**Kick-off: six-axis painting robot arm for small parts**

Builders of small paint booths want a robot that sprays housings and trim where a person now stands with a gun. The first customer orders 400 arms a year under a frame contract and keeps one stock of spares for all its sites, so few different spares count in our favour.

What it must do:
- Carry 5 kg, with the wrist centre reaching 727 mm from the base axis. Tools load the roll, bend and tool axes with up to 12, 12 and 6 N m.
- Turn ±150° at the base, ±170° in roll and ±120° in bend. Base and arm joints reach 300°/s, wrist joints 400°/s. The controller holds the tool to 1.5 m/s.
- Repeat within ±0.1 mm.
- Put its forearm, at any roll angle, into a 180 mm round opening, to 250 mm behind the wrist centre.
- Weigh at most 65 kg. The base, with its cable and hose fittings, gets 400 x 350 mm of floor.

Where it works: on the floor of a Zone 1 booth, gas group IIB, T4, in solvent and overspray. Wrist IP65, the rest IP4X.

What it meets:
- Floor: four M10 on a 220 mm square.
- Tool: spigot 36 h6, bore 20 H6, four M5 on a 27.5 mm circle.
- Paint valves: four M8, 55 x 65 mm, on top near the elbow. Paint hoses stay outside.
- Controller, outside the booth: 200 V three-phase, 1 kW mean, intrinsically safe 12 V lines, and clean air up to 1 bar.

The arm without its controller should cost us no more than 12,000 euros.

We machine, grind, cut sheet, weld and assemble in house. Foundries, forges, moulders, extruders, platers and drive makers all deliver to us.

## Design

**What the booth decides**

Zone 1 comes first, because it shapes everything else. I can buy six flameproof motors, or put ordinary servos in one closed body and keep that under clean air. Flameproof housings are heavy and thick, and two of them would have to sit in a forearm that enters a 180 mm hole. The controller has air to give, so I take the pressurised body. In work it holds 0.2 bar. To purge, it rises to 0.35 bar, an exhaust valve opens and a flow switch starts the timer. The price is that every cover needs a gasket, every turning joint a lip seal, and every lead a way through the inside.

The reach splits into a lower arm of 320 mm and a forearm of 400 mm whose roll axis lies 75 mm above the elbow axis: 320 + √(400² + 75²) = 727 mm. I call the joints S, L, U, R, B and T from the floor up.

For 5 kg, 12 N m about the bend axis means a weight 245 mm beyond the wrist centre. With estimated link masses, the stretched arm loads L with 48 (payload) + 11 (wrist) + 31 (forearm) + 17 (elbow) + 26 (lower arm) = 133 N m. U carries about 53 N m.

**Drives that fit inside the arm**

One arc minute of backlash at 727 mm is 0.21 mm, so planetary heads can't serve ±0.1 mm. All six joints get strain wave units with crossed roller bearings.

A motor straight behind its reducer is the simplest drive, but on L it would end 31 + 57 + 161 = 249 mm from the arm's middle, and on B 21 + 26 + 90 = 137 mm, where the opening allows 90. So each motor lies off its reducer's axis and drives it by a toothed belt. The belt ratios put each joint's full speed at or just under the motors' 6,000 rpm: L at 350°/s is 58.3 rpm x 80 x 1.25 = 5,830.

Torques, at 85% efficiency in the large gears and 75% in the wrist:
- **S** lifts nothing on a floor. With 400 W the joint peaks at 280 N m. Against some 9 kg m² that is 31 rad/s², so the stretched tool reaches 1.5 m/s in 0.05 s.
- **L** would get 1.27 x 1.25 x 80 x 0.85 = 108 N m from 400 W, which is short of 133. With 600 W the reducer sets the limit, at 150. The brake holds 1.91 x 100 = 191 N m.
- **U** would get 48 N m from 200 W against 53. With 400 W it has 82, and its brake holds 112.
- **R** loses torque to two lip seals on its hollow shaft. 100 W would leave a rated 13 N m against 12, with next to nothing to spare. I fit 200 W and rate the joint at 19.
- **B** has 18 N m against 12 plus under 1 for the wrist itself.
- **T** is limited to 7 by its size 14 reducer, against 6.

S and R have no second support, so their units take the large bearings of hollow types: 580 N m of tilt on S against 133 static, and 160 on R against about 42. L, U and B have a ball bearing on the far side as a second support. On L it sits 96 mm from the reducer's output face.

The two wrist motors lie across the forearm, one behind the other. Shafts from motors behind the elbow would need two more nested tubes through the roll joint, with their bearings and seals. T's belt runs to the right cheek and turns the corner through mitre gears. Its reducer comes after them, so their play is divided by 50. Bending B also turns T, and the controller corrects for that.

**One bundle of leads**

The harness climbs through a 27 mm tube in the S reducer, leaves the turret through a hollow stub on L, runs under the right arm cover, enters the elbow through the same stub on U, and passes an 18 mm tube in R. An outside harness would be simpler to fit, but would hang in overspray in Zone 1. Six clamps hold it on both sides of S, L, U and R, and hanging loops take the twist of S and R. Fixed grommets of 25 and 15 mm keep the leads off the ends of the turning tubes. A board on the base's rear plate makes 5 V for the encoders from the 12 V lines.

**Shells, bores and stops**

The six links' housings and four cover shapes are aluminium A356, sand cast. At the same weight a steel weldment would have walls of 7 x 2.7 / 7.85 = 2.4 mm, and every seat and threaded boss would have to be welded in. Ten die-casting tools at an assumed 60,000 euros each would add 1,500 euros to each of the first year's 400 arms, an eighth of the cost aim. Sand cores also form the closed rooms, which plain dies can't. The process asks for 6 to 9 mm walls in the links, 4 mm in the covers, 1.2° of draft and 2 mm of stock on machined faces.

The two seats of L, U and B are bored in line in each of the five castings that carry them. The stub and the B bearing holder are 0.2 mm under their pilots, find their place on the bearing, and are then screwed down.

Shafts are C45, ground where bearings and seals run. The deck and input housings are turned aluminium. Port plates are laser-cut stainless steel, 9.53 mm thick, which gives the M32 glands six turns of thread; only the bottom plate is thinner, at 4.76. To keep spares few, both forearm covers come from one pattern, L and U share a stub and a motor plate, and four wrist pulleys are alike.

At 1.5 m/s I estimate 16 J and 20 kN at the S and L stops. S has a steel tooth on the deck, met by a rib under the turret. L has M12 screws against padded faces on the neck. The rear L pad is only 4 mm thick, so that the stop is solid before the arm's bridge reaches the neck plate.

**Building and opening it**

The S drive is built on its deck and lowered into the base. The turret is screwed to it with a long driver through six holes in its head, which are then plugged. The lower arm slides over the head, its reducer comes from the left and its stub from the right. The elbow follows in the same way, then the forearm, wrist, harness and covers. Jacking holes free the cast covers from their gaskets. The S and R belts run round the harness, so changing one means drawing the leads back. I accept that for the inside route.

**Against the brief**

- Payload and reach: met with a bare elbow, 5 kg at 727 mm, with L at 133 of its 150 N m. That leaves 17 / (9.81 x 0.37) = 4.7 kg for the paint valves, which then lie some 50 mm beyond the elbow axis. The buyer still has to give their weight.
- Wrist moments: met by rating, 19, 18 and 7 N m against 12, 12 and 6.
- Ranges: met, ±170°, ±190° and ±135° against ±150°, ±170° and ±120°. The changed stop must leave S at least its ±150°. R, B and T have no hard stops and rely on the controller.
- Speeds: met, 350 to 400°/s at base and arm against 300, 450 to 720°/s in the wrist against 400.
- Repeatability: to be tested.
- Opening: met. The forearm turns inside about 160 mm over its screw heads, of the 180.
- Mass: not shown yet. The specification says 57 kg, but my sum of the pieces comes nearer 60, under a tenth below the limit of 65, so the first arm gets weighed. The base's steel plates take nearly 7 kg of it, and those without glands would be the first to go thinner.
- Floor: met, 347 x 303 mm over glands and screws, of 400 x 350.
- Floor, tool and valve patterns: met, with four holes for M10 on a 220 mm square, 36 h6, 20 H6 and four M5 on 27.5 mm, and four M8 at 55 x 65 mm.
- Mean power of 1 kW: to be tested on a real cycle.
- Controller: the motors take its 200 V and the board its 12 V lines. The brakes also need 24 V, 0.3 A each, which the brief doesn't list, so the controller's maker has to confirm it. Purging takes the full 1 bar for 80 l/min. If the first arm doesn't pass the flow switch's 50, the air tubes must be wider.
- Zone 1, IIB, T4, IP65 and IP4X: to be tested, with no surface above the 135 °C of T4. The encoder circuit needs its type test together with the controller's barriers.
- Cost: not costed. Sand casting, shared pieces and catalogue gear sets serve it, but the reducers' cases and hollow bores are built to order. I have to add it up against the 12,000 euros before release.

Weak spots:
- The in-line zones of 0.06 mm in the lower arm and 0.05 in the forearm are closer than we hold as a rule in castings that long. Measure the first ones.
- A strike on the L stop sends 20 kN x 90 mm = 1.8 kN m through the S bearing, three times its rating. That needs a test, and an inspection after any such event. The L stops must get buffers that hold the force to (580 - 133) / 0.09 = about 5 kN at 1.5 m/s, and that also stop a runaway at full joint speed without breaking the S bearing, at the cost of some of L's range.
- In a 20 kN strike the tooth of the S stop works at some 680 MPa, close to its yield near 750. A runaway at full joint speed would bend it, and whether it still holds is to be tested. The S stop must get buffers as well as a thicker tooth, so that the blow doesn't break the S bearing either, and its screws and the turret's rib be worked out for it; S gives up some of the 20° a side that it has beyond the brief.
- On a wall S would be overloaded. This arm is for floors only.

Safe hard stops on S and L are missed. I won't release the arm for production until the stops on S and L are changed, because someone could be standing beside it when a stop or the base bearing gives way. Still to be worked out are the stroke, the stiffness and the room of the buffers on both joints, and the blow that U's M8 stops take through their urethane buffers. At 350°/s the stretched arm brings ½ x 9 x 6.1² = some 170 J to the S stop, ten times the 16 J at 1.5 m/s, and the motor may still be pushing. The model still has the present stops on both joints, without the buffers or the thicker S tooth.

design.py (build123d, millimetres) builds the pieces and their assembly, and ends with product, the parts list, where each made piece names the folder of its shop programs. Its other words: bodies: what moves as one, the first standing still; joins: how the copies of a body hold; joints: a tree, each at 0 in the pose drawn; couples: gears, screws, belts and cables; cables: drawn only; order: each copy with the way it comes from, and how far; show: about six seconds of the product at work; stands: false if it is held, hung or bolted down; mounted: what a wall, door or bench holds; part_of: the larger machine; yearly: how many are made in a year; spec: the ratings, loads, sizes and flows of such a product; drives: what moves each axis; tools: tool points with their payload; tolerances: datums, sizes and fits that matter, by piece. Part 1 of 4:

FILE: design.py
"""Six-axis painting robot, 5 kg at 727 mm, with a pressurised body.

Each link is drawn upright in its own frame (x forward, y to the left, z up) and then turned into the pose.
"""

from collections import defaultdict
from contextlib import contextmanager
from functools import cache
from math import acos, atan2, cos, degrees, dist, pi, radians, sin, sqrt, tan
from typing import NamedTuple

from build123d import *


# ---------------------------------------------------------------- axes
SHOULDER_Z, ARM_LENGTH, ROLL_RISE, FOREARM_LENGTH, FLANGE_X = 430, 320, 75, 400, 86.5
POSE = {"S": 0, "L": 36, "U": 10, "R": -40, "B": -78, "T": 0}
RANGE = {"S": (-170, 170), "L": (-80, 120), "U": (-70, 90), "R": (-190, 190), "B": (-135, 135), "T": (-360, 360)}

# ---------------------------------------------------------------- shop sizes
DRAFT = tan(radians(1.2))
STOCK = 2  # on cast faces that are machined
WALL, COVER_WALL = 7, 4
GASKET, GASKET_SHEET = 1, 1.2  # screwed down, and as cut
PLATE, MOTOR_PLATE, THIN_PLATE, SHEET = 9.53, 6.35, 4.76, 3.04
LEAD = 0.5  # lead-in of a seat
CORD, THIN_CORD, CRUSH = 1.5, 1, 1.38  # O-rings; a seat's chamfer of CRUSH cords squeezes one by a fifth against pilot and flange
SLIP, TIGHT = 0.03, 0.01  # off a pilot, onto a pin or a hub's seat
JOURNAL, LARGE_JOURNAL, SEAT, LARGE_SEAT = 0.004, 0.007, 0.005, 0.02  # ball bearings: k5 to 18 and over it; K7, and N7 for the 6814
IN_LINE = {"Turret": 0.03, "Lower arm": 0.06, "Elbow": 0.03, "Forearm": 0.05, "Wrist housing": 0.02}  # the diameter of the zone in which both seats of L, U or B lie
FLOAT = 0.2  # off the pilots of the stubs and the bearing holder, which take up what those seats are out of line
POINT = tan(radians(20))  # a 140 degree drill's cone
PITCH = {3: 0.5, 4: 0.7, 5: 0.8, 6: 1, 8: 1.25, 12: 1.75, 16: 1.5, 32: 1.5}
CLEAR = {3: 3.4, 4: 4.5, 5: 5.5, 6: 6.6, 8: 9}
NOTCH = 12.7  # width of the notches for cover screws
WIDE_MARK, MARK, FINE_MARK = 6.35, 3.175, 1.587  # the zero marks, which line up across a joint
DOWELS = {3: 8, 4: 10, 5: 16, 6: 16, 10: 20}  # ISO 2338: diameter and length; half of each is pressed in
ALONG_Y, ALONG_X, FLIP = Rot(-90, 0, 0), Rot(0, 90, 0), Rot(180, 0, 0)

# ---------------------------------------------------------------- base
FOOT, FOOT_HIGH, FOOT_CORNER, DATUM = 260, 12, 20, 133
ANCHORS, ANCHOR_SEAT = 220, 16
DRUM_R, DRUM_SHOULDER, BASE_TOP, BASE_WALL = 128.5, 200, 216, 8
SIDE_PORT, SIDE_PORT_AT, SIDE_FACE = (176, 136), (10, 120), 134.5
REAR_PORT, REAR_PORT_AT, REAR_FACE = (182, 178), (0, 101), -154.5
BOTTOM_PORT, BOTTOM_PORT_AT, BOTTOM_DEPTH = (140, 180), (-54, 0), 9
PORT_CORNER, PORT_RIM = 15, 18
DECK_D, DECK_THICK, DECK_PCD, DECK_OPENING, DECK_SPIGOT = 212, 12, 200, 188, 7
DECK_DOWEL = DECK_PCD / 2  # left of the S axis
EARTH_LEDGE, EARTH_STUDS = 120, [(-50, z) for z in (119, 139, 159)]  # in the left port

# ---------------------------------------------------------------- turret
SKIRT_Z, SKIRT_ROOF, SHELF_Z, NECK_BACK, NECK_LEFT, NECK_STEP = 218, 257, 265, -56, 52, 295
HEAD_R, HEAD_RIGHT, HEAD_LEFT = 70, -78, 62
NECK_PORT, NECK_PORT_AT, NECK_FACE = (114, 100), (-9, 335), -60
# z, back, front, right, left, fullness (0.552 is a circle)
TURRET_ROWS = [(216, -110, 110, -110, 110, 0.552), (232, -110, 110, -110, 110, 0.552), (248, -109, 109, -109, 109, 0.552), (264, -105, 103, -103, 103, 0.552),
               (280, -97, 92, -90, 92, 0.56), (296, -91, 82, -77, 80, 0.58), (312, -88, 75, -71, 74, 0.62), (328, -88, 70, -70, 71, 0.65), (344, -88, 67, -70, 70, 0.68),
               (360, -88, 65, -70, 70, 0.7), (376, -88, 64, -70, 70, 0.72), (392, -88, 63, -70, 70, 0.74), (408, -88, 62, -70, 70, 0.75), (424, -88, 62, -70, 70, 0.76)]

# ---------------------------------------------------------------- lower arm, from the L axis
ARM_LOW_R, ARM_HIGH_R, ARM_BACK_R, ARM_FRONT_R = 79, 72, 309, 195
ARM_FACE, CHEEK_RIGHT, CHEEK_LOW, CHEEK_HIGH = 100, -82, 66, 75
ARM_RIM, ARM_SCREW_INSET, ARM_SEAT = 8, 9, 10
ARM_CROWN = [(0.3, 5), (2, 12), (6.5, 18), (13, 21.5), (20, 23.4), (27, 24.4), (34, 24.9), (41, 25)]  # inset, height
L_LUG, U_LUG, LUG_THICK, LUG_R, LUG_BLEND = (64, 70), (86, 322), 16, 12.5, 30
ARM_PAD_Z, ARM_PAD_X, ARM_PAD_PLAN, WINDOW_BLEND = 220, -139, [(-38, 0, 11), (38, 0, 11)], 24
STUB_SEAT, STUB_PILOT, STUB_PCD = -90, 80, 93

# ---------------------------------------------------------------- elbow, from the U axis
ELBOW_R, ELBOW_TOP, ELBOW_FRONT, ELBOW_RIGHT, ELBOW_LEFT, ELBOW_EDGE = 64, 136, 55, -66, 62, 16
ELBOW_BOSS_LEFT, ELBOW_PAD, U_BLOCK = 72, 140, (84, 100)  # the stop block lies between two angles
SEAM_LEAN, SEAM_AT, SEAM_LOW, SEAM_HIGH = 15, 61.5, -83, 126
COLLAR_BACK, COLLAR_FACE, COLLAR_FLANGE, COLLAR_END, COLLAR_PILOT, COLLAR_SCREWS = 55, 65, 71, 82, 84, 88
COLLAR_DOWEL = 54  # left of the R axis
# height, then the inset at the sides, the top and the bottom
ELBOW_CROWN = [(7, 0.8, 0.8, 2.5), (14, 3.5, 3.5, 9), (21, 9, 10, 18), (27, 17, 19, 28), (30.5, 26, 29, 38), (32, 35, 39, 48)]

# ---------------------------------------------------------------- forearm, on the R axis from above U
ROOT_D, ROOT_X = 100, 83
FOREARM_BACK, FOREARM_HALF, FOREARM_KINK, FOREARM_TIP, FOREARM_TIP_R, FOREARM_FACE = 110, 53, 290, 414, 48, 47
FORK_HALF, FORK_FLOOR, CHEEK_SEAT = 35, 42.5, 41
ROOT_PLUG_X, ROOT_PLUG_TURN = 97, 75
FOREARM_SEAT = 12
FOREARM_CROWN = [(0.3, 4.5), (2.5, 10.5), (7, 15.5), (13, 18.7), (19, 20.2), (25.5, 20.8), (32, 21)]

# ---------------------------------------------------------------- wrist, from its centre
WRIST_R, WRIST_HALF, WRIST_NECK, WRIST_FACE = 36, 31, 43, 55
CAP_SQUARE, CAP_CORNER_D, CAP_STEP, CAP_END, CAP_NOSE_D, CAP_PCD = 66, 76, 77, 81, 62, 69
SPIGOT_D, TOOL_SHOULDER, TOOL_BORE, TOOL_PCD = 36, 40, 20, 27.5
MITRE_MODULE, MITRE_TEETH, MITRE_BACK, MITRE_FACE, SHIM = 1, 20, 20, 4.3, 0.5
CAP_DOWEL = (19, 28)  # y and z
CARTRIDGE_D, CARTRIDGE_SPIGOT, CARTRIDGE_SEAT, CARTRIDGE_PCD, HOLDER_PILOT, HOLDER_PCD = 54, 38, -23, 46, 56, 67

# ---------------------------------------------------------------- hard stops
# The controller holds the tool to 1.5 m/s. S and L then meet their stops with some 16 J and 20 kN, 1 to 2 degrees past their ranges.
# On S a steel block is dowelled and screwed to the deck, and a rib under the turret meets the pads on its tooth
S_STOP_AT, S_STOP_BAR, S_STOP_LONG, S_STOP_FOOT, S_TOOTH_AT = 78, (19.05, 31.75), 56, 15, 82.5
S_STOP_DOWEL, S_STOP_SCREWS, S_STOP_SEAT = (87, 0), [(86.5, -19), (86.5, 19)], 6.5
S_RIB, S_PAD, S_OVERRUN = 9, (14, 16, 4), 1
# On L two M12 in the left cheek meet the pads on a block of the turret's neck. On U two M8 with buffers meet a block of the elbow
L_BLOCK, L_PAD, L_PAD_TOP, STOP_THREADS = (-29, 8), (25, 10, 10), 355, (12, 8)
L_REAR_PAD = (*L_PAD[:2], 4)  # thin, so that this stop is solid before the lower arm's bridge reaches the neck plate
L_REAR_STOP, U_REAR_STOP = (94, 159.5), (76, 204)  # radius and angle


# ---------------------------------------------------------------- drive sizes
class Reducer(NamedTuple):
    """A strain wave unit. z runs from its output face toward its input."""
    size: int
    ratio: int
    flange: float
    bolts: tuple  # circle, count, thread, first angle
    body: float
    seat: float
    length: float
    hub: float
    output: tuple  # circle, count, thread
    bore: float
    bearing: float  # z at which the output ring ends
    cup: float
    grams: tuple  # wave generator, bearing case, circular spline, output ring, flexspline
    dowels: tuple  # diameters in the output and in the case
    nose: float = 3  # how far the output ring stands out of the case
    nested: float = 0  # how deep the cup lies inside the output ring
    spigot: tuple = None  # on the output face: diameter and length
    step: float = 0  # how much larger than its body the case's pilot is

    @property
    def foot(self):
        """z of the cup's mounting face."""
        return self.bearing - self.nested

    @property
    def pilot(self):
        return self.body + self.step


class Spindle(NamedTuple):
    """An input shaft in two ball bearings. Its housing takes a lip seal at z = mouth, then a circlip, and a bearing at z = start.

    The second bearing follows behind a collar, or is the tail (name, z) in the reducer's output ring. inner, outer: the seats (diameter, length) toward the reducer and away from it.
    """
    bearing: str
    mouth: float
    start: float
    inner: tuple
    outer: tuple
    collar: float = 0
    tail: tuple = None
    bore: float = 0


class Motor(NamedTuple):
    watts: int
    torque: float
    stator: float
    brake: float
    encoder: float
    shaft: tuple
    thread: int
    plate: float
    grams: float


class Pulley(NamedTuple):
    pitch: int
    teeth: int
    bore: float


# The gear sets and their ratings are catalogue sizes. The cases and the hollow bores are built to order, and the seals on them with them
# From foot to circular spline the long-cup, high-torque sets measure 42 (size 32), 34 (25), 29 (20) and 23.5 (14). B has no room for one, and takes the flat set of size 20, which needs 14.
# S and R alone carry all that lies beyond them, so their crossed roller bearings are the large ones of hollow units, for 580 and 160 N m of tilt.
REDUCERS = {"S": Reducer(32, 50, 152, (141, 12, 6, 0), 130, 41, 53, 110, (62, 8, 8), 36, 22.5, 82, (350, 1400, 630, 1060, 125), (6, 5), nose=6, nested=11.5),
            "L": Reducer(32, 80, 122, (112, 12, 5, 0), 100, 45, 57, 80, (55, 8, 8), 22, 15, 82, (480, 840, 330, 510, 140), (6, 4), spigot=(34, 4)),
            "U": Reducer(25, 80, 107, (96, 10, 5, 13.5), 86, 36, 46, 64, (42, 8, 6), 22, 12, 63, (260, 710, 250, 260, 80), (4, 4), spigot=(30, 4)),
            "R": Reducer(20, 50, 80, (72, 8, 4, 22.5), 80, 22, 34, 64, (40, 8, 4), 24, 13.5, 54, (85, 340, 130, 150, 50), (4, 4), nested=8.5),
            "B": Reducer(20, 80, 79, (72, 8, 3, 0), 58, 20, 26, 42, (27, 6, 4), 16, 9.5, 51, (115, 150, 90, 85, 45), (4, 3), spigot=(19, 3), step=6),
            "T": Reducer(14, 50, 55, (48, 6, 3, 0), 41, 10, 30, 30, (17, 6, 3), 10, 6.5, 36, (47, 128, 85, 29, 27), (3, 3), nose=1)}
CUP_HUB = 3  # thickness of a flexspline's foot
BEARINGS = {"625": (5, 16, 5), "6800": (10, 19, 5), "6900": (10, 22, 6), "6003": (17, 35, 10), "6806": (30, 42, 7), "6807": (35, 47, 7), "6809": (45, 58, 7), "6814": (70, 90, 10)}
SPINDLES = {"S": Spindle("6809", 53, 62, (42, 11), (42, 17.5), collar=3.5, bore=31),
            "L": Spindle("6003", 50.5, 57.5, (14, 9.5), (14, 17.5), tail=("6900", 8)),
            "U": Spindle("6003", 32.5, 39.5, (14, 6.5), (14, 17.5), tail=("6900", 6)),
            "R": Spindle("6807", 34, 41, (30, 7), (28, 8), collar=2, bore=21),
            "B": Spindle("6900", 19, 24.5, (8, 5.5), (8, 8), tail=("625", 4.5)),
            "T": Spindle("6800", 28.5, 31.5, (8, 7.5), (8, 11.5), collar=6),
            "mitre": Spindle("6800", 21, 26.5, (8, 11.5), (8, 8), collar=15)}
# T shares its grease with the mitre gears, and has no seal at its input
SEALS = {"S": (130, 145, 7), "L": (100, 115, 7), "U": (86, 100, 7), "R": (80, 90, 5), "B": (58, 66, 4), "T": (TOOL_SHOULDER, 47, 4), "stub": (70, 92, 7), "holder": (30, 42, 5),
         "S input": (45, 58, 7), "L input": (20, 35, 5), "U input": (20, 35, 5), "R input": (35, 47, 5), "B input": (12, 22, 4), "mitre input": (10, 19, 4),
         "S tube": (30, 37, 4), "R tube": (20, 26, 4)}
# Thickness, the groove's width and diameter, and the ring's depth. In the bores lie snap rings without lugs (type SB), which pass the shaft and touch only the outer ring; on the shafts DIN 471
BORE_CLIPS = {19: (1, 1.1, 19.6, 1.75), 22: (1, 1.1, 22.6, 1.75), 35: (1.5, 1.6, 36, 2.3), 47: (1.5, 1.6, 48.2, 2.3), 58: (1.5, 1.6, 59.2, 2.3)}
SHAFT_CLIPS = {8: (0.8, 0.9, 7.6, 1.5), 10: (1, 1.1, 9.6, 1.8), 14: (1, 1.1, 13.4, 2.1), 17: (1, 1.1, 16.2, 2.3), 30: (1.5, 1.6, 28.6, 3.5), 42: (1.75, 1.85, 39.5, 4.5)}
OUTPUT_AT = {"S": 264, "L": 31, "U": 49, "R": 104, "B": 21, "T": 70.5}  # each output face along its axis
OUTPUT_WALL = {"S": 10, "L": 10, "U": 9, "R": 10, "B": 5}
HOUSING_PLATE = {"L": 5, "U": 5, "B": 4, "T": 3.5}
GREASE_PLUGS = {"S": (6, 40), "L": (6, 33), "U": (6, 27), "R": (4, 29), "B": (4, 19)}  # thread and radius, on the reducers' input sides
CABLE_TUBES = {"S": (46, 8, 27), "R": (22, OUTPUT_WALL["R"], 18)}  # diameter and length of the head, bore
TUBE_RAMP = (0.5, 1.8)  # 15 degrees, deeper than the seal's lip
LIP, REGISTER = 2, 1.5
MOTOR_SQUARE, MOTOR_PILOT, MOTOR_PCD = 60, 50, 70
MOTORS = {600: Motor(600, 1.91, 101, 40, 20, (14, 30), 5, MOTOR_PLATE, 2200), 400: Motor(400, 1.27, 79, 40, 20, (14, 30), 5, MOTOR_PLATE, 1700),
          200: Motor(200, 0.64, 55, 32, 17, (11, 25), 4, THIN_PLATE, 1200), 100: Motor(100, 0.32, 44, 29, 17, (8, 25), 4, THIN_PLATE, 900)}
# DIN 6885 A, by the shaft: width, length, depth in the shaft and in the hub. The hollow S and R shafts take the small keys that their walls have room for
KEYS = {8: (2, 6, 1.2, 1), 11: (4, 18, 2.5, 1.8), 14: (5, 14, 3, 2.3), 28: (2, 6, 1.2, 1), 42: (5, 14, 3, 2.3)}
KEY_BACK, SCREW_SIDE = 1.5, Rot(0, 0, 180)  # a key's distance from the shaft's end; a hub's set screw lies opposite it
WATTS = {"S": 400, "L": 600, "U": 400, "R": 200, "B": 100, "T": 100}
PULLEYS = {"Motor pulley": Pulley(5, 20, 14), "S pulley": Pulley(5, 40, 42), "L pulley": Pulley(5, 25, 14), "U pulley": Pulley(5, 22, 14),
           "R motor pulley": Pulley(3, 25, 11), "R pulley": Pulley(3, 40, 28), "Wrist pulley": Pulley(3, 25, 8)}
# HTD 5M and 3M: pitch line to tips, groove width and depth, belt width and back, width of the teeth and the flange, set screw
HTD = {5: (0.57, 3.3, 2.2, 15, 1.7, 16, 1.5, (4, 6)), 3: (0.38, 2.0, 1.2, 6, 1.2, 7, 1, (3, 3))}
# motor's pulley, driven pulley, belt length, the motor's bearing from the driven shaft
BELTS = {"S": ("Motor pulley", "S pulley", 270, 180), "L": ("Motor pulley", "L pulley", 390, 262.5), "U": ("Motor pulley", "U pulley", 425, 121.5),
         "R": ("R motor pulley", "R pulley", 207, 0), "B": ("Wrist pulley", "Wrist pulley", 501, 180), "T": ("Wrist pulley", "Wrist pulley", 330, 180)}
ARM_MOTOR_FACE, WRIST_MOTOR_FACE, S_STANDOFF, R_STANDOFF = 88.5, 37, 35, 22
ARM_PLATE_SCREWS, WRIST_PLATE_SCREWS = (28, 84), (20, 78)
BOARD, BOARD_HOLES, BOARD_AT, BOARD_STANDOFF = (130, 70), (120, 60), (0, 25), 10
PACK_AT, PACK_HOLES, VALVE_PORT = (0, -40), 72, 19
CONNECTOR_HOLES, CONNECTOR_STANDOFF, EARTH_AT = 44, 30, (-5, 36)
EARTH_LUG, LUG_END, EARTH_WASHER, BRANCH_LONG, BRANCH_PORTS = 1.2, (14, 0, 2.75), 1.5, 20, 8
# The clamps' bores. Packed tight, the leads in them measure 19.2 and 19, 14.2 and 12.4, so that each cushion is squeezed by 0.2 to 0.6 a side
FULL_CLAMP, UPPER_CLAMP, WRIST_CLAMP, TUBE_CLAMP = 18, 13, 12, 4
CLAMP_WIDE, CLAMP_BAND, CLAMP_TAB, PLUG_HIGH = 12, 1.2, 2, 7
LEG_OUT, LEG_LONG, LEG_WIDE, LEG_BEND, LEG_HOLE = 33, 50, 14, 3, 42  # the harness plate's leg, which carries the base's clamp


# ---------------------------------------------------------------- planes, patterns and features
def facing(way, at=0.0):
    """The plane that looks along way."""
    planes = {"+Z": Plane.XY.offset(at), "-Z": Plane((0, 0, at), (1, 0, 0), (0, 0, -1)), "-Y": Plane.XZ.offset(-at), "+Y": Plane((0, at, 0), (1, 0, 0), (0, 1, 0)),
              "+X": Plane.YZ.offset(at), "-X": Plane((at, 0, 0), (0, 1, 0), (-1, 0, 0))}
    return planes[way]


def spots(way, at, points):
    """A place at each point, with its z along way. Points are (x, y) on Z planes, (x, z) on Y planes and (y, z) on X planes."""
    flip = 1 if way in ("+Z", "-Y", "+X") else -1
    return [facing(way, at).location * Pos(u, flip * v) for u, v in points]


def spot(way, at, point=(0, 0)):
    return spots(way, at, [point])[0]


def on(place, points, z=0.0):
    return [place * Pos(u, v, z) for u, v in points]


def polar(r, angle, centre=(0, 0)):
    return centre[0] + r * cos(radians(angle)), centre[1] + r * sin(radians(angle))


def ring(pcd, count, start=0.0, centre=(0, 0)):
    return [polar(pcd / 2, start + 360 * k / count, centre) for k in range(count)]


def grid(width, height, centre=(0, 0)):
    return [(centre[0] + i * width / 2, centre[1] + j * height / 2) for i, j in ((1, 1), (-1, 1), (-1, -1), (1, -1))]


def clamp_loop(bore):
    """The middle of a clamp's loop, from its screw's place."""
    return (bore + CLAMP_WIDE) / 2, 0, bore / 2 + CLAMP_BAND


def clamp_under(place, bore):
    """The place of the screw for a clamp whose loop stands on a place."""
    return place * Pos(-clamp_loop(bore)[0])


def corners(u0, u1, v0, v1, r):
    """The corner circles of a rounded rectangle."""
    return [(u1 - r, v0 + r, r), (u1 - r, v1 - r, r), (u0 + r, v1 - r, r), (u0 + r, v0 + r, r)]


def panel(size, r, centre=(0, 0), inset=0.0):
    return corners(centre[0] - size[0] / 2 + inset, centre[0] + size[0] / 2 - inset, centre[1] - size[1] / 2 + inset, centre[1] + size[1] / 2 - inset, r)


def wrap(circles, inset=0.0):
    """The closed line round circles (u, v, r), anticlockwise; a negative r is a hollow. Gives (start, middle, end, r) of each arc; straights lie between them."""
    circles = [(u, v, r - inset) for u, v, r in circles]
    normals = [degrees(atan2(b[1] - a[1], b[0] - a[0]) - acos(round((a[2] - b[2]) / dist(a[:2], b[:2]), 12))) for a, b in zip(circles, circles[1:] + circles[:1])]
    arcs = []
    for (u, v, r), come, go in zip(circles, normals[-1:] + normals, normals):
        sweep = (go - come) % 360 if r > 0 else -((come - go) % 360)
        arcs.append((*(polar(r, come + sweep * f, (u, v)) for f in (0, 0.5, 1)), r))
    return arcs


def outline(circles, inset=0.0, plane=Plane.XY):
    """The face inside wrap(circles), on a plane."""
    arcs = wrap(circles, inset)
    with BuildSketch(plane) as sketch:
        with BuildLine():
            for (start, middle, end, _), following in zip(arcs, arcs[1:] + arcs[:1]):
                ThreePointArc(start, middle, end)
                if dist(end, following[0]) > 1e-4:
                    Line(end, following[0])
        make_face()
    return sketch.sketch.face()


def pocket(circles, rim, screws, boss):
    """The opening inside a rim, with a blended boss at each screw."""
    inside = outline(circles, rim)
    with BuildPart() as part:
        extrude(inside, amount=1, dir=(0, 0, 1))
        with Locations(*screws):
            Cylinder(boss, 4, mode=Mode.SUBTRACT)
        faces_at = lambda e: (inside.outer_wire().distance_to(e) < 1e-3) + sum(abs(dist(tuple(e @ 0)[:2], s) - boss) < 1e-3 for s in screws)
        fillet([e for e in part.edges().filter_by(Axis.Z) if faces_at(e) > 1], 4)
    return -part.faces().sort_by(Axis.Z)[0]


def touching(a, b, r, side):
    """The centre of the circle of radius r that meets circles a and b at a tangent."""
    to_a, to_b, span = abs(r - a[2]), abs(r - b[2]), dist(a[:2], b[:2])
    return polar(to_a, degrees(atan2(b[1] - a[1], b[0] - a[0]) + side * acos((to_a**2 + span**2 - to_b**2) / (2 * to_a * span))), a[:2])


def prism(face, way, a, b):
    """A sketch drawn out along X, Y or Z from a to b."""
    plane = facing("-Y", b) if way == "Y" else facing("+" + way, a)
    with BuildPart() as part:
        extrude(plane.location * face, amount=b - a, dir=plane.z_dir)
    return part.part


def drafted(circles, y0, y1, inset=0.0, rim=None, slope=DRAFT, edge=0):
    """A side view drawn out from y0 to y1, with draft from the parting at y = 0. It has its given size at y = rim; edge rounds both end faces."""
    rim = max(-y0, y1) if rim is None else rim
    with BuildPart() as part:
        loft([outline(circles, inset + (abs(y) - rim) * slope, facing("-Y", y)) for y in ([y0, 0, y1] if y0 < 0 < y1 else [y0, y1])], ruled=True)
        if edge:
            fillet([e for k in (0, -1) for e in part.faces().sort_by(Axis.Y)[k].edges()], edge)
    return part.part


def tapered(circles, z0, z1, slope=1.5 * DRAFT):
    """An outline drawn out along z. It has its given size at z = 0 and grows upward."""
    with BuildPart() as part:
        loft([outline(circles, -z * slope, facing("+Z", z)) for z in (z0, z1)], ruled=True)
    return part.part


def turned(profile, place=Location(), blends=()):
    """A profile of (r, z) revolved about the z of a place. blends: (index of a corner, radius)."""
    with BuildPart() as part:
        with BuildSketch(Plane(place * Rot(90, 0, 0))) as sketch:
            Polygon(*profile, align=None)
            for k, r in blends:
                fillet(sketch.vertices().sort_by_distance((*profile[k], 0))[0], r)
        revolve(axis=Axis(place))
    return part.part


def barrel(r, y0, y1, centre=(0, 0), edge=0):
    """A round body along y, with draft from the parting at y = 0."""
    side = [(r + (max(-y0, y1) - abs(y)) * DRAFT, y) for y in ([y0, 0, y1] if y0 < 0 < y1 else [y0, y1])]
    return turned([(0, y0), *side, (0, y1)], Pos(centre[0], 0, centre[1]) * ALONG_Y, [(1, edge), (len(side), edge)] if edge else ())


def rod(d, way, a, b, centre=(0, 0), bore=0):
    """A cylinder along X, Y or Z from a to b."""
    return turned([(bore / 2, 0), (d / 2, 0), (d / 2, b - a), (bore / 2, b - a)], spot("+" + way, a, centre))


def block(x0, x1, y0, y1, z0, z1, edge=0):
    with BuildPart() as part:
        with Locations((x0, y0, z0)):
            Box(x1 - x0, y1 - y0, z1 - z0, align=(Align.MIN,) * 3)
        if edge:
            fillet(part.edges(), edge)
    return part.part


def blend(part, shape, r, mode=Mode.ADD):
    """Adds a shape to the part that is being built, or cuts it out, and rounds the edges where the two meet."""
    before = part.part
    add(shape, mode=mode)
    fillet(new_edges(before, shape, combined=part.part), r)


class Cut(NamedTuple):
    """Like features, each under a place whose z points out of the work.

    kind: "tap" (d is the thread), "drill", "ream", "mill" (a round recess), "seat" (a bore that fits, with a lead-in),
    "slot" or "keyseat" (runs for `run` along the place's x), "keyway" (reaches `run` from the axis), "face" (a cutter of d goes round the circles in `run`)
    or "back" (the far side of a wall, faced through the hole `cored`).
    above: how far metal stands over the place. cored: the hole that the casting already has in its floor. lead: a seat's chamfer.
    in_line: a seat that is bored in one set-up with the other seat of its joint.
    """
    kind: str
    name: str
    places: list
    d: float
    depth: float
    through: bool = False
    above: float = 0.0
    cored: float = 0.0
    run: object = None
    lead: float = LEAD
    in_line: bool = False

    @property
    def core(self):
        return round(self.d - PITCH[self.d], 1) if self.kind == "tap" else self.d - 0.2 * (self.kind == "ream")

    @property
    def drilled(self):
        """Depth of the drill's full diameter."""
        if self.kind == "ream":
            return self.depth + 1 + 1.5 * self.through
        return self.depth + (0.3 if self.through else 2 * PITCH[self.d] if self.kind == "tap" else 0)


def tapped(name, places, d, depth, through=False):
    return Cut("tap", name, places, d, depth, through)


def drilled(name, places, d, depth):
    return Cut("drill", name, places, d, depth, True)


def dowel_hole(name, place, d, through=0.0, depth=None):
    """through: the thickness of a wall that it passes."""
    return Cut("ream", name, [place], d, through or depth or DOWELS[d] / 2, bool(through))


def notch(place, d, depth, above=0.0):
    """A zero mark across an edge."""
    return Cut("mill", "zero mark", [place], d, depth, above=above)


def faced(name, places, d, cored=0, above=STOCK):
    return Cut("mill", name, places, d, 0, above=above, cored=cored)


def stepped(name, place, steps, cords={}, in_line=None):
    """A cored bore in steps of (kind, d, depth from the place); the last one goes through. cords: the O-ring at the mouth of a diameter. in_line: the diameter that is line-bored."""
    tops, holes = [0] + [s[2] for s in steps], [s[1] - 2 * STOCK for s in steps[1:] + steps[-1:]]
    return [Cut(kind, f"{name} {d:g}", [place * Pos(0, 0, -top)], d, depth - top, depth == steps[-1][2], cored=hole, lead=CRUSH * cords[d] if d in cords else LEAD, in_line=d == in_line)
            for (kind, d, depth), top, hole in zip(steps, tops, holes)]


def cored(cuts, out=20):
    """The core for a stepped bore, with stock left all round."""
    profile, z = [(0, out)], 0
    for k, c in enumerate(cuts):
        profile += [(c.d / 2 - STOCK, -z + STOCK if k else out), (c.d / 2 - STOCK, -(z := z + c.depth) + (-STOCK - 1 if c.through else STOCK))]
    return turned([*profile, (0, profile[-1][1])], cuts[0].places[0])


def cutter(c):
    """What a feature takes out, about its place."""
    r, top = c.d / 2, c.above + 0.01 * (c.depth > 0)
    if c.kind == "face":
        return prism(outline(c.run, -r), "Z", 0, c.above + 1)
    if c.kind == "keyway":
        return block(0, c.run, -r, r, -c.depth - 1, 1)
    if c.kind == "back":
        return rod(c.d, "Z", -c.depth, 0)
    if c.kind in ("slot", "keyseat"):
        return prism(outline([(0, 0, r), (c.run, 0, r)]), "Z", -c.depth, c.above + 1)
    if c.kind == "seat":
        return turned([(0, top), (r + c.lead + top, top), (r, -c.lead), (r, -c.depth), (0, -c.depth)])
    if c.kind == "mill" or c.through:
        return turned([(0, c.above + 1), (r, c.above + 1), (r, -c.depth), (0, -c.depth)])
    core = c.core / 2
    return turned([(0, top + 1), (r, top + 1), *([(r, -c.depth), (core, -c.depth)] if core < r else []), (core, -c.drilled), (0, -c.drilled - core * POINT)])


def machine(cuts):
    """Cuts the features into the part that is being built."""
    for c in cuts:
        tool = cutter(c)
        add([place * tool for place in c.places], mode=Mode.SUBTRACT)


def cast(skin, room, cuts):
    """A casting: its skin, less the room that cores make, then machined."""
    with BuildPart() as part:
        add(skin)
        add(room, mode=Mode.SUBTRACT)
        machine(cuts)
    return part.part


class Round(NamedTuple):
    """A turned piece from z = start: outside and bore as steps of (diameter, z at which it ends), and circlips' grooves (diameter, z, z): one in the bore, any number outside."""
    start: float
    outer: list
    inner: list = []
    groove: tuple = None
    necks: list = []
    edge: float = 0.3
    nose: float = 0  # a larger chamfer at its start
    ramp: tuple = None  # a seal's lead-in at its end: depth and length

    def steps(self, inside=False):
        """The outside or the bore as (diameter, from, to)."""
        steps = self.inner if inside else self.outer
        return [(d, z, end) for (d, end), z in zip(steps, [self.start] + [end for _, end in steps])]

    def side(self, inside=False):
        """The outside or the bore as (r, z), with every corner that stands out chamfered."""
        steps, sign = (self.inner, -1) if inside else (self.outer, 1)
        points, z = [], self.start
        for k, (d, end) in enumerate(steps):
            before, after = (steps[j][0] if 0 <= j < len(steps) else -sign * 1e3 for j in (k - 1, k + 1))
            first, last = (self.edge if d and sign * (d - other) > 2 * self.edge + 0.2 else 0 for other in (before, after))
            first = max(first, self.nose * (k == 0 and not inside))
            points += [(d / 2 - sign * first, z), (d / 2, z + first)][not first:] + [(d / 2, end - last), (d / 2 - sign * last, end)][not last:]
            z = end
        if self.ramp and not inside:
            points[-2:] = [(d / 2, end - self.ramp[1]), (d / 2 - self.ramp[0], end)]
        return points


def lathe_part(shape, cuts=(), within=None):
    """A turned piece with its holes; within: an outline to which it is milled."""
    with BuildPart() as part:
        add(turned(shape.side() + (shape.side(inside=True)[::-1] or [(0, shape.outer[-1][1]), (0, shape.start)])))
        if shape.groove:
            add(rod(shape.groove[0], "Z", *shape.groove[1:]), mode=Mode.SUBTRACT)
        for d, z0, z1 in shape.necks:
            add(rod(d + 4, "Z", z0, z1, bore=d), mode=Mode.SUBTRACT)
        if within:
            extrude(Pos(0, 0, shape.start) * within, amount=shape.outer[-1][1] - shape.start, dir=(0, 0, 1), mode=Mode.INTERSECT)
        machine(cuts)
    return part.part


def plate_part(face, thickness, holes=(), cuts=()):
    """A flat piece: holes (d, points) are cut with its outline, cuts are drilled afterwards."""
    with BuildPart() as part:
        with BuildSketch():
            add(face)
            for d, points in holes:
                with Locations(*points):
                    Circle(d / 2, mode=Mode.SUBTRACT)
        extrude(amount=thickness)
        machine(cuts)
    return part.part


# ---------------------------------------------------------------- where the drives lie in their links
def pitch_r(name):
    return PULLEYS[name].pitch * PULLEYS[name].teeth / (2 * pi)


def centres(axis):
    """The distance between a belt's two shafts, from its length."""
    small, large = (pitch_r(name) for name in BELTS[axis][:2])
    free = BELTS[axis][2] - pi * (small + large)
    return round((free + sqrt(free**2 - 8 * (large - small) ** 2)) / 4, 1)


def motor_at(axis, centre=(0, 0)):
    """A motor's shaft in the side view of its link."""
    return polar(centres(axis), -BELTS[axis][3], centre)


def flange_holes(axis):
    pcd, count, _, first = REDUCERS[axis].bolts
    return ring(pcd, count, first)


def case_pin(axis):
    """The dowel that clocks a reducer's case lies between two of its screws."""
    pcd, count, _, first = REDUCERS[axis].bolts
    return polar(pcd / 2, first + 180 / count)


def output_holes(axis):
    """Two of the holes of S lie under the left wall of the turret's head, where no driver reaches; the dowel stands in one of them."""
    pcd, count, _ = REDUCERS[axis].output
    return [(u, v) for u, v in ring(pcd, count, 180 / count) if axis != "S" or v > -pcd / 4]


def output_pin(axis):
    pcd, count, _ = REDUCERS[axis].output
    return {"S": polar(pcd / 2, 180 / count - 90), "T": (pcd / 2 + 3, 0)}.get(axis, (pcd / 2, 0))


def output_bore(axis, place, mouth, *hole):
    """A link's bore on a reducer: seal, room round the body, pilot, and the hole through the wall, in steps (kind, d, depth). mouth: z of the link's face.

    Where the joint has a second bearing the pilot is the hole through the wall, which is bored from that bearing's side and takes the output ring's spigot.
    """
    g, (_, seal_d, seal_w) = REDUCERS[axis], SEALS[axis]
    steps = [("mill", g.hub + 1, 0), ("seat", g.spigot[0], OUTPUT_WALL[axis])] if g.spigot else [("seat", g.hub, 0), *hole]
    return stepped(f"{axis} bore", place * Pos(0, 0, mouth), [("seat", seal_d, seal_w), ("mill", g.body + 4, mouth - g.nose + 1), *((kind, d, mouth + depth) for kind, d, depth in steps)],
                   in_line=g.spigot and g.spigot[0])


def output_wall(axis, place):
    """The holes for a reducer's output screws and dowel. R's screws come from inside its cup."""
    g, wall, holes = REDUCERS[axis], OUTPUT_WALL[axis], on(place, output_holes(axis))
    return [tapped("R output screws", holes, g.output[2], wall, True) if axis == "R" else drilled(f"{axis} output screws", holes, CLEAR[g.output[2]], wall),
            dowel_hole(f"{axis} output dowel", place * Pos(*output_pin(axis)), g.dowels[0], wall)]


def support_bore(centre):
    """The seats for a stub's seal and 6814 bearing."""
    d = BEARINGS["6814"][1] - LARGE_SEAT
    return stepped("support bore", spot("-Y", HEAD_RIGHT, centre), [("seat", *SEALS["stub"][1:]), ("seat", d, 18), ("mill", 82, 24)], in_line=d)


S_DRIVE = spot("-Z", OUTPUT_AT["S"])  # in the base and the turret
UNDER_DECK = OUTPUT_AT["S"] - BASE_TOP + DECK_THICK + DECK_SPIGOT  # on its z
HARNESS_PLATE = S_DRIVE * Pos(0, 0, UNDER_DECK + S_STANDOFF)
L_DRIVE = spot("+Y", OUTPUT_AT["L"])  # in the lower arm
U_DRIVE = spot("+Y", OUTPUT_AT["U"])  # in the elbow
R_DRIVE = Pos(OUTPUT_AT["R"]) * Rot(0, -90, 0) * Rot(0, 0, 180)  # in the forearm; its x points down
B_DRIVE = spot("+Y", OUTPUT_AT["B"])  # in the wrist
T_DRIVE = Pos(OUTPUT_AT["T"]) * Rot(0, -90, 0)  # in the wrist
MITRE_DRIVE = spot("-Y", 0)  # in the wrist


# ---------------------------------------------------------------- base
SIDE_SCREWS = [(x, z) for x in (-80, 80) for z in (-50, 0, 50)] + [(0, -60), (0, 60)]
REAR_SCREWS = grid(164, 92) + grid(90, 160)
BOTTOM_SCREWS = [(x, y) for x in (-50, 0, 50) for y in (-81, 81)] + [(-61, 0), (61, 0)]
SIDE_PLACES = [spot("-Y", -SIDE_FACE, SIDE_PORT_AT), spot("+Y", SIDE_FACE, SIDE_PORT_AT) * Rot(0, 0, 180)]
REAR_PLACE = spot("-X", REAR_FACE, REAR_PORT_AT) * Rot(0, 0, 180)
BOTTOM_PLACE = spot("-Z", BOTTOM_DEPTH, BOTTOM_PORT_AT)
PORT_PADS, PAD_TOP = [(x, y) for x in (-51, 69) for y in (-125, 125)] + [(-144, -60), (-144, 60)], 195
MARK_SCREWS = spots("+X", 117, [(0, 202), (16, 202)])
EARTH_PLACE = spot("-Y", STOCK - REAR_PORT[0] / 2, (-126, 110))
LEDGE_PLACES = spots("+Y", EARTH_LEDGE, EARTH_STUDS)
DECK_SCREWS = ring(DECK_PCD, 12, 15)
DECK_BORE = stepped("deck seat", spot("+Z", BASE_TOP), [("seat", DECK_D, DECK_THICK), ("seat", DECK_OPENING, DECK_THICK + 16)], {DECK_OPENING: CORD})
BASE_CUTS = [
    Cut("face", "foot", [spot("-Z", 0)], 63, 0, above=STOCK, run=panel((FOOT, FOOT), 5, inset=20)),
    Cut("face", "foot, middle", [spot("-Z", 0)], 63, 0, above=STOCK, run=corners(10, 60, -75, 75, 5)),
    Cut("face", "bottom plate's recess", [BOTTOM_PLACE], 19.05, 0, above=BOTTOM_DEPTH, run=panel(BOTTOM_PORT, 6, inset=8.5)),
    tapped("bottom plate", on(BOTTOM_PLACE, BOTTOM_SCREWS), 5, 12),
    drilled("anchor bolts", spots("-Z", 0, grid(ANCHORS, ANCHORS)), 12, ANCHOR_SEAT + STOCK),
    Cut("ream", "dowels", spots("-Z", 0, [(115, -90), (-90, 115)]), 12, FOOT_HIGH, True),
    tapped("earth bolt", spots("-Z", 0, [(-90, -120)]), 8, FOOT_HIGH, True),
    faced("top", [spot("+Z", BASE_TOP)], 232, DECK_D - 2 * STOCK),
    *DECK_BORE,
    tapped("deck", spots("+Z", BASE_TOP - DECK_THICK, DECK_SCREWS), 5, 11),
    dowel_hole("deck's dowel", spot("+Z", BASE_TOP - DECK_THICK, (0, DECK_DOWEL)), 5),
    tapped("hose bracket pads", spots("+Z", PAD_TOP, PORT_PADS), 5, 8),
    Cut("face", "side port", SIDE_PLACES, 50, 0, above=STOCK, run=panel(SIDE_PORT, 6, inset=8)),
    tapped("side plate", [p for place in SIDE_PLACES for p in on(place, SIDE_SCREWS)], 5, 11),
    Cut("slot", "side datum", [spot("-Y", -DATUM, (-30, 7))], 19.05, 0, above=STOCK, run=60),
    Cut("slot", "anchor seats", [spot(way, y, (x - 12, ANCHOR_SEAT + 19.05 / 2)) for way, y in (("-Y", -98), ("+Y", 98)) for x in (-ANCHORS / 2, ANCHORS / 2)], 19.05, 0, above=26, run=24),
    Cut("mill", "earth screw's seat", [EARTH_PLACE], 15.875, 0, above=STOCK),
    tapped("earth screw", [EARTH_PLACE], 6, 10),
    Cut("slot", "earth ledge", [LEDGE_PLACES[0] * Rot(0, 0, -90) * Pos(-12)], 15.875, 0, above=STOCK, run=53),
    tapped("earth studs", LEDGE_PLACES, 4, 7),
    Cut("face", "rear port", [REAR_PLACE], 50, 0, above=STOCK, run=panel(REAR_PORT, 6, inset=8)),
    tapped("rear plate", on(REAR_PLACE, REAR_SCREWS), 5, 11),
    Cut("slot", "front datum", [spot("+X", DATUM, (-30, 7))], 19.05, 0, above=STOCK, run=60),
    Cut("slot", "zero mark's recess", MARK_SCREWS[:1], 15.875, 0, above=10, run=16),
    tapped("zero mark", MARK_SCREWS, 4, 7.5),
]


@cache
def base_skin():
    top_r = DRUM_R - (DRUM_SHOULDER - FOOT_HIGH) * DRAFT
    foot = panel((FOOT, FOOT), FOOT_CORNER)
    with BuildPart() as part:
        add(turned([(0, 0), (DRUM_R + FOOT_HIGH * DRAFT, 0), (top_r, DRUM_SHOULDER + 3), (115, DRUM_SHOULDER + 9), (112.5, BASE_TOP + STOCK), (0, BASE_TOP + STOCK)], blends=[(2, 8), (3, 7)]))
        add([block(-70, 70, y, y + 20, PAD_TOP + 2, 230) for y in (-137, 117)], mode=Mode.SUBTRACT)
        blend(part, prism(outline(panel(SIDE_PORT, PORT_CORNER, SIDE_PORT_AT)), "Y", -SIDE_FACE - STOCK, SIDE_FACE + STOCK), 5)
        blend(part, prism(outline(panel((REAR_PORT[0], REAR_PORT[1] + 1), PORT_CORNER, (0, REAR_PORT_AT[1] - 0.5))), "X", REAR_FACE - STOCK, -60), 4)
        with BuildPart():
            slab = loft([outline(foot, z * DRAFT, facing("+Z", z)) for z in (-STOCK, FOOT_HIGH)], ruled=True)
            fillet(slab.edges().group_by(Axis.Z)[-1], 3)
        with BuildPart():
            add(turned([(0, FOOT_HIGH - 1), (DRUM_R + 6, FOOT_HIGH - 1), (DRUM_R + 6, FOOT_HIGH - 0.2), (DRUM_R - 0.2, FOOT_HIGH - 0.2), (DRUM_R - 0.4, FOOT_HIGH + 8), (0, FOOT_HIGH + 8)], blends=[(3, 5)]))
            add(prism(outline(foot, 3.5), "Z", 0, 2 * FOOT_HIGH), mode=Mode.INTERSECT)
        add(block(-113, -80, 2 - REAR_PORT[0] / 2, REAR_PORT[0] / 2 - 2, FOOT_HIGH - 1, FOOT_HIGH + PORT_CORNER))  # metal round the bottom plate's rear screws
        for way, at in (("Y", -DATUM - STOCK), ("X", DATUM - 12)):
            add(prism(outline([(23.9, -STOCK + 1, 1), (20.6, 9.5, 4), (-20.6, 9.5, 4), (-23.9, -STOCK + 1, 1)]), way, at, at + 12 + STOCK))
        for x, y in grid(ANCHORS, ANCHORS):
            loft([outline([(x, y, 11), (0.75 * x, 0.75 * y, 11)], inset, facing("+Z", z)) for inset, z in ((-1.5, FOOT_HIGH - 1), (0, FOOT_HIGH + 2.5))], ruled=True)
            add(turned([(0, FOOT_HIGH), (10.5, FOOT_HIGH), (10, ANCHOR_SEAT + STOCK), (0, ANCHOR_SEAT + STOCK)], Pos(x, y)))
        for x, y in PORT_PADS:
            if x > REAR_FACE / 2:
                add(prism(outline(corners(x - 9, x + 9, PAD_TOP - 15, PAD_TOP, 2)), "Y", *sorted((0.7 * y, (SIDE_FACE - 0.5) * y / abs(y)))))
            else:
                add(prism(outline(corners(y - 9, y + 9, PAD_TOP - 15, PAD_TOP, 2)), "X", REAR_FACE + 0.5, -95))
    return part.part


@cache
def base_room():
    r, roof, frame = DRUM_R - BASE_WALL, BASE_TOP - DECK_THICK - 16, 26
    with BuildPart() as part:
        add(turned([(0, FOOT_HIGH - 2), (r, FOOT_HIGH - 2), (r - 3.7, roof), (0, roof)], blends=[(1, 8), (2, 8)]))
        x, z = SIDE_PORT_AT
        add(block(x - SIDE_PORT[0] / 2 + BASE_WALL, x + SIDE_PORT[0] / 2 - BASE_WALL, 17 - SIDE_FACE, SIDE_FACE - 17, z - SIDE_PORT[1] / 2 + BASE_WALL, z + SIDE_PORT[1] / 2 - BASE_WALL, 8))
        add(block(REAR_FACE + 17, -40, BASE_WALL - REAR_PORT[0] / 2, REAR_PORT[0] / 2 - BASE_WALL, frame + 1, roof - 7, 8))
        add(prism(outline(panel(BOTTOM_PORT, PORT_CORNER, BOTTOM_PORT_AT, -2)), "Z", 0, frame), mode=Mode.SUBTRACT)
        add(rod(20, "Y", -90, -72, (EARTH_PLACE.position.X, EARTH_PLACE.position.Z)), mode=Mode.SUBTRACT)
        add(prism(outline(panel(SIDE_PORT, 10, SIDE_PORT_AT, PORT_RIM)), "Y", -SIDE_FACE - 10, SIDE_FACE + 10))
        (x, low), (_, high) = EARTH_STUDS[::2]
        add(block(x - 25, x + 7, EARTH_LEDGE - 12, EARTH_LEDGE + STOCK, low - 8, high + 25), mode=Mode.SUBTRACT)
        add(prism(outline(panel(REAR_PORT, 10, REAR_PORT_AT, PORT_RIM)), "X", REAR_FACE - 10, -100))
        add(prism(outline(panel(BOTTOM_PORT, 4, BOTTOM_PORT_AT, PORT_RIM - 2)), "Z", -10, frame + 5))
        add(prism(outline(panel(BOTTOM_PORT, PORT_CORNER, BOTTOM_PORT_AT, 1)), "Z", -10, BOTTOM_DEPTH - STOCK))
        add(cored(DECK_BORE, 10))
    return part.part


def make_base():
    return cast(base_skin(), base_room(), BASE_CUTS)


# ---------------------------------------------------------------- turret
NECK_SCREWS = [(y, z) for y in (-48, 48) for z in (-41, 0, 41)]
NECK_PLACE = spot("-X", NECK_FACE, NECK_PORT_AT)
PLUG_AT = (-6, 268)
PLUG_PLACE = spot("-Y", -90, PLUG_AT)
HEAD_AT = (0, SHOULDER_Z)
TURRET_L = Pos(0, 0, SHOULDER_Z) * L_DRIVE
S_BOSS, S_BOSS_R, S_GREASE = 235, 80, (PLUG_AT[0], -47)  # the grease goes down through the reducer's output ring
S_BORE = output_bore("S", S_DRIVE, OUTPUT_AT["S"] - S_BOSS, ("seat", *CABLE_TUBES["S"][:2]), ("mill", CABLE_TUBES["S"][0] - 1, OUTPUT_WALL["S"] + STOCK))
# Plugged holes under the lower arm's bridge let a straight driver down to the S output screws
DRIVER_HOLES, DRIVER_THREAD = [Pos(x, -y, SHOULDER_Z + int(sqrt(HEAD_R**2 - (abs(x) + 9.5) ** 2))) for x, y in sorted(output_holes("S"), key=lambda p: -abs(p[0]))], 10
L_BORE = output_bore("L", TURRET_L, HEAD_LEFT - OUTPUT_AT["L"])
L_SUPPORT = support_bore(HEAD_AT)
L_PAD_SEATS = [spot(way, x, (HEAD_LEFT + 1 - L_PAD[1] / 2, L_PAD_TOP - L_PAD[0] / 2)) * Rot(0, 0, 90) for way, x in zip(("-X", "+X"), L_BLOCK)]
# A rib in the neck carries the clamp that holds the harness on the S axis, and the turret's earth stud
NECK_RIB, _, NECK_RIB_FACE = clamp_loop(FULL_CLAMP)
TURRET_CLAMP, TURRET_EARTH = (spot("-X", NECK_RIB_FACE, (NECK_RIB, z)) * Rot(0, 0, turn) for z, turn in ((333, 180), (351, -90)))

TURRET_CUTS = [
    faced("skirt", [spot("-Z", SKIRT_Z)], 224, 150),
    faced("S boss", [spot("-Z", S_BOSS)], 2 * S_BOSS_R + 4, SEALS["S"][1] - 2 * STOCK),
    *S_BORE, *output_wall("S", S_DRIVE),
    Cut("back", "S screw seats", [S_DRIVE * Pos(0, 0, -OUTPUT_WALL["S"])], 77, 2 * STOCK, cored=S_BORE[-1].d),
    faced("driver holes' seats", DRIVER_HOLES, 19.05, above=14),
    tapped("driver holes", DRIVER_HOLES, 16, DRIVER_THREAD, True),
    Cut("slot", "zero mark", [spot("-Z", SKIRT_Z) * Rot(0, 0, 16) * Pos(98)], 9.525, 11, run=16),
    faced("head, left", [spot("+Y", HEAD_LEFT, HEAD_AT)], 146, SEALS["L"][1] - 2 * STOCK),
    *L_BORE, *output_wall("L", TURRET_L),
    Cut("slot", "L zero mark", [spot("+Y", HEAD_LEFT + 1, (0, SHOULDER_Z - ARM_LOW_R - 2)) * Rot(0, 0, 90)], WIDE_MARK, 1.5, run=24),
    Cut("slot", "L pad seats", [spot("+Y", HEAD_LEFT + 1, (x + side * WIDE_MARK / 2, L_PAD_TOP)) * Rot(0, 0, 90) for x, side in zip(L_BLOCK, (-1, 1))], WIDE_MARK, L_PAD[1], run=40),
    faced("head, right", [spot("-Y", HEAD_RIGHT, HEAD_AT)], 146, 86),
    *L_SUPPORT,
    faced("L screw seats", [spot("-Y", OUTPUT_AT["L"] - OUTPUT_WALL["L"], HEAD_AT)], 72, L_BORE[-1].cored),
    Cut("slot", "grease plug's recess", [PLUG_PLACE * Rot(0, 0, 90)], 26, 0, above=20, run=16),
    tapped("grease plug", [PLUG_PLACE], 6, 10),
    Cut("drill", "grease way's outlet", spots("-Z", OUTPUT_AT["S"], [S_GREASE]), 4, PLUG_AT[1] - OUTPUT_AT["S"]),
    Cut("face", "neck window", [NECK_PLACE], 32, 0, above=STOCK, run=panel(NECK_PORT, 2, inset=13)),
    tapped("neck plate", on(NECK_PLACE, NECK_SCREWS), 5, 11),
    Cut("slot", "rib's face", [TURRET_EARTH * Pos(-30)], 15.875, 0, above=STOCK, run=35),
    Cut("drill", "grease way", [PLUG_PLACE], 5, 44),
    tapped("clamp and earth stud", [TURRET_CLAMP, TURRET_EARTH], 4, 10, True),
]


def turret_section(z, back, front, right, left, full, inset=0.0):
    back, front, right, left = back + inset, front - inset, right + inset, left - inset
    quarters = ((front, left, 1), (back, left, -1), (back, right, 1), (front, right, -1))
    return Face(Wire([Edge.make_bezier(*[(x, 0, z), (x, full * y, z), (full * x, y, z), (0, y, z)][::way]) for x, y, way in quarters]))


@cache
def turret_skin():
    with BuildPart() as part:
        loft([turret_section(*row) for row in TURRET_ROWS])
        blend(part, drafted(corners(-200, NECK_BACK, SHELF_Z, 520, 12), -130, 130, rim=0, slope=-DRAFT), 4, Mode.SUBTRACT)
        blend(part, prism(outline([(NECK_LEFT + 12, NECK_STEP + 12, 12), (150, NECK_STEP + 4, 12), (150, 520, 12), (NECK_LEFT + 12, 520, 12)]), "X", -150, 150), 4, Mode.SUBTRACT)
        blend(part, barrel(HEAD_R, HEAD_RIGHT - STOCK, HEAD_LEFT + STOCK, HEAD_AT, edge=4), 6)
        add(prism(outline(panel(NECK_PORT, 10, NECK_PORT_AT)), "X", NECK_FACE - STOCK, -25))
        add(drafted(corners(L_BLOCK[0] - STOCK, L_BLOCK[1] + STOCK, 316, 372, 8), NECK_LEFT - 3, HEAD_LEFT + 1))  # the L stop
    return part.part


@cache
def turret_room():
    floor, wall = OUTPUT_AT["S"] + OUTPUT_WALL["S"] + STOCK, OUTPUT_AT["L"] - OUTPUT_WALL["L"]
    plug_boss = rod(34, "Y", -112, -68, PLUG_AT)
    with BuildPart() as part:
        loft([turret_section(*row, inset=WALL + (row[0] < 320) + (row[0] < 300)) for row in TURRET_ROWS[3:]])
        left, step = NECK_LEFT - WALL, NECK_STEP - WALL
        add(prism(outline([(110, floor + 5, 5), (left + 12, step + 12, -12), (left - 6, 440, 6), (-114, 440, 6), (-114, floor + 6, 6)]), "X", NECK_FACE + 16, 120), mode=Mode.INTERSECT)
        add(rod(2 * (HEAD_R - WALL + 1), "Y", HEAD_RIGHT + 24, wall, HEAD_AT))
        add([rod(2 * HEAD_R - 6, "Y", wall, 90, HEAD_AT), rod(2 * HEAD_R - 6, "Y", -90, HEAD_RIGHT + 24, HEAD_AT), plug_boss], mode=Mode.SUBTRACT)
        add([place * rod(26, "Z", -DRIVER_THREAD, 12) for place in DRIVER_HOLES], mode=Mode.SUBTRACT)
        add([rod(71, "Y", wall - STOCK, wall + 1, HEAD_AT), block(NECK_RIB_FACE - STOCK, NECK_RIB_FACE + 10, NECK_RIB - 7, NECK_LEFT, 322, 360)], mode=Mode.SUBTRACT)
        add(prism(outline(panel(NECK_PORT, 8, NECK_PORT_AT, PORT_RIM)), "X", NECK_FACE - 10, -30))
        add([cored(S_BORE, 30), cored(L_BORE), cored(L_SUPPORT)])
        with BuildPart() as skirt:
            add(turned([(0, SKIRT_Z - 10), (103, SKIRT_Z - 10), (103, 244), (99, SKIRT_ROOF), (S_BOSS_R, SKIRT_ROOF), (S_BOSS_R, S_BOSS - STOCK), (0, S_BOSS - STOCK)], blends=[(3, 5), (4, 5)]))
            add(block(-110, -60, -S_RIB / 2, S_RIB / 2, S_BOSS - STOCK, SKIRT_ROOF + 5), mode=Mode.SUBTRACT)  # the S stop, fast to the boss, the roof and the skirt
            add(plug_boss, mode=Mode.SUBTRACT)
    return part.part


def make_turret():
    return cast(turret_skin(), turret_room(), TURRET_CUTS)


# ---------------------------------------------------------------- lower arm
L_END, U_END = (0, 0, ARM_LOW_R), (0, ARM_LENGTH, ARM_HIGH_R)
ARM_BACK, ARM_FRONT = (*touching(L_END, U_END, ARM_BACK_R, -1), ARM_BACK_R), (*touching(L_END, U_END, -ARM_FRONT_R, -1), -ARM_FRONT_R)
ARM = [L_END, ARM_FRONT, U_END, ARM_BACK]


def on_rim(arc, angle):
    """A screw inside the arm's edge, and the way out from it."""
    return (*polar(arc[2] - ARM_SCREW_INSET, angle, arc[:2]), angle)


ARM_SCREWS = [on_rim(arc, a) for arc, angles in ((L_END, (291, 11)), (ARM_FRONT, (20.5, -6.5, -32.5)), (U_END, (40, 124)), (ARM_BACK, (150, 166, 184.5, 203, 220.5))) for a in angles]
ARM_JACKS = [on_rim(L_END, 282.5), on_rim(U_END, 114.5)]
# the windows for the turret and the elbow, in the side view
LOW_WINDOW = [(130, -100, 10), (130, 190, 10), (-8, 118, -32), (-200, 38, 10), (-200, -100, 10)]
HIGH_WINDOW = [(130, 430, 30), (-200, 430, 30), (-200, 265, 30), (-84, 195, -40), (0, ARM_LENGTH, 110), (6, 189, -20), (145, 124, 30)]
ARM_MOTORS = {"L": motor_at("L"), "U": motor_at("U", U_END[:2])}
STUBS = [(L_END[:2], 35), (U_END[:2], 24)]  # place and turn, which leaves the harness a way between two screws
# The harness is clamped beyond L and ahead of U, and a purge tube at each end of the left room: x, z, turn
ARM_CLAMP_SEAT, ARM_LOOPS, TUBE_LOOPS = -96, [(-44, 63, 35), (-48, 254, -36)], [(-68, 2, 0), (12, 240, 50)]
ARM_CLAMPS = [clamp_under(spot("-Y", ARM_CLAMP_SEAT, s[:2]) * Rot(0, 0, s[2]), bore) for s, bore in zip(ARM_LOOPS, (FULL_CLAMP, UPPER_CLAMP))]
TUBE_CLAMPS = [clamp_under(spot("+Y", ARM_MOTOR_FACE, s[:2]) * Rot(0, 0, s[2]), TUBE_CLAMP) for s in TUBE_LOOPS]
ARM_U = Pos(0, 0, ARM_LENGTH) * U_DRIVE
ARM_PLATE_HOLES = [p for at in ARM_MOTORS.values() for p in grid(*ARM_PLATE_SCREWS, at)]
ARM_PAD = spot("-X", ARM_PAD_X, (0, ARM_PAD_Z))
FRONT_STOPS = [spot("+Y", CHEEK_LOW + LUG_THICK, L_LUG), spot("+Y", CHEEK_HIGH + LUG_THICK, U_LUG)]
# The rear stops' screws go in from under the left cover
REAR_STOPS = [spot("+Y", CHEEK_LOW + LUG_THICK, polar(*L_REAR_STOP)), spot("+Y", CHEEK_HIGH + LUG_THICK, polar(*U_REAR_STOP, U_END[:2]))]


def reducer_seat(axis, place, web, above):
    """A cheek's seat for a reducer's flange, the bore for its body, its tapped holes and its dowel's."""
    g, seat = REDUCERS[axis], place * Pos(0, 0, REDUCERS[axis].seat)
    return [faced(f"{axis} flange seat", [seat], g.flange + 2, g.pilot - 2 * STOCK, above), *stepped(f"{axis} pilot", seat, [("seat", g.pilot, web)], {g.pilot: THIN_CORD}, g.pilot),
            tapped(f"{axis} reducer", on(seat, flange_holes(axis)), g.bolts[2], web, True), dowel_hole(f"{axis} dowel", seat * Pos(*case_pin(axis)), g.dowels[1], depth=web / 2)]


def stub_seat(centre, turn):
    seat, web = spot("-Y", STUB_SEAT, centre), CHEEK_RIGHT - STUB_SEAT
    return [faced("stub seat", [seat], 106, STUB_PILOT - 2 * STOCK), *stepped("stub pilot", seat, [("seat", STUB_PILOT, web)], {STUB_PILOT: CORD}, STUB_PILOT),
            tapped("stub", on(seat, ring(STUB_PCD, 6, turn)), 5, web, True)]


ARM_CUTS = [
    *(Cut("face", "cover face", [spot(way, y)], 32, 0, above=STOCK, run=[(u, flip * v, r - 12) for u, v, r in ARM[::flip]]) for way, y, flip in (("-Y", -ARM_FACE, 1), ("+Y", ARM_FACE, -1))),
    tapped("covers", [p for way, y in (("-Y", -ARM_FACE), ("+Y", ARM_FACE)) for p in spots(way, y, [s[:2] for s in ARM_SCREWS])], 5, 11),
    *reducer_seat("L", L_DRIVE, 10, STOCK), *reducer_seat("U", ARM_U, 10, STOCK), *stub_seat(*STUBS[0]), *stub_seat(*STUBS[1]),
    faced("motor plate seats", spots("+Y", ARM_MOTOR_FACE, ARM_PLATE_HOLES), 19.05),
    tapped("motor plates", spots("+Y", ARM_MOTOR_FACE, ARM_PLATE_HOLES), 5, 11),
    *(faced("rear stop's seat", [place], 1.5 * d + 5) for place, d in zip(REAR_STOPS, STOP_THREADS)),
    *(tapped("stops", pair, d, LUG_THICK, True) for *pair, d in zip(FRONT_STOPS, REAR_STOPS, STOP_THREADS)),
    faced("clamp seats", ARM_CLAMPS + TUBE_CLAMPS, 15.875),
    tapped("clamps", ARM_CLAMPS + TUBE_CLAMPS, 4, 7.1),
    notch(spot("+Y", ARM_FACE, (0, ARM_LENGTH + ARM_HIGH_R + 1.5)), WIDE_MARK, ARM_FACE - CHEEK_HIGH + 1),
    notch(spot("+Y", ARM_FACE, (0, -ARM_LOW_R - 1.5)), WIDE_MARK, ARM_FACE - CHEEK_LOW + 1),
    Cut("slot", "hose pad", [ARM_PAD * Pos(-70)], 32, 0, above=STOCK, run=140),
    tapped("hose pad", on(ARM_PAD, [(-25, 0), (25, 0)]), 6, 15),
]
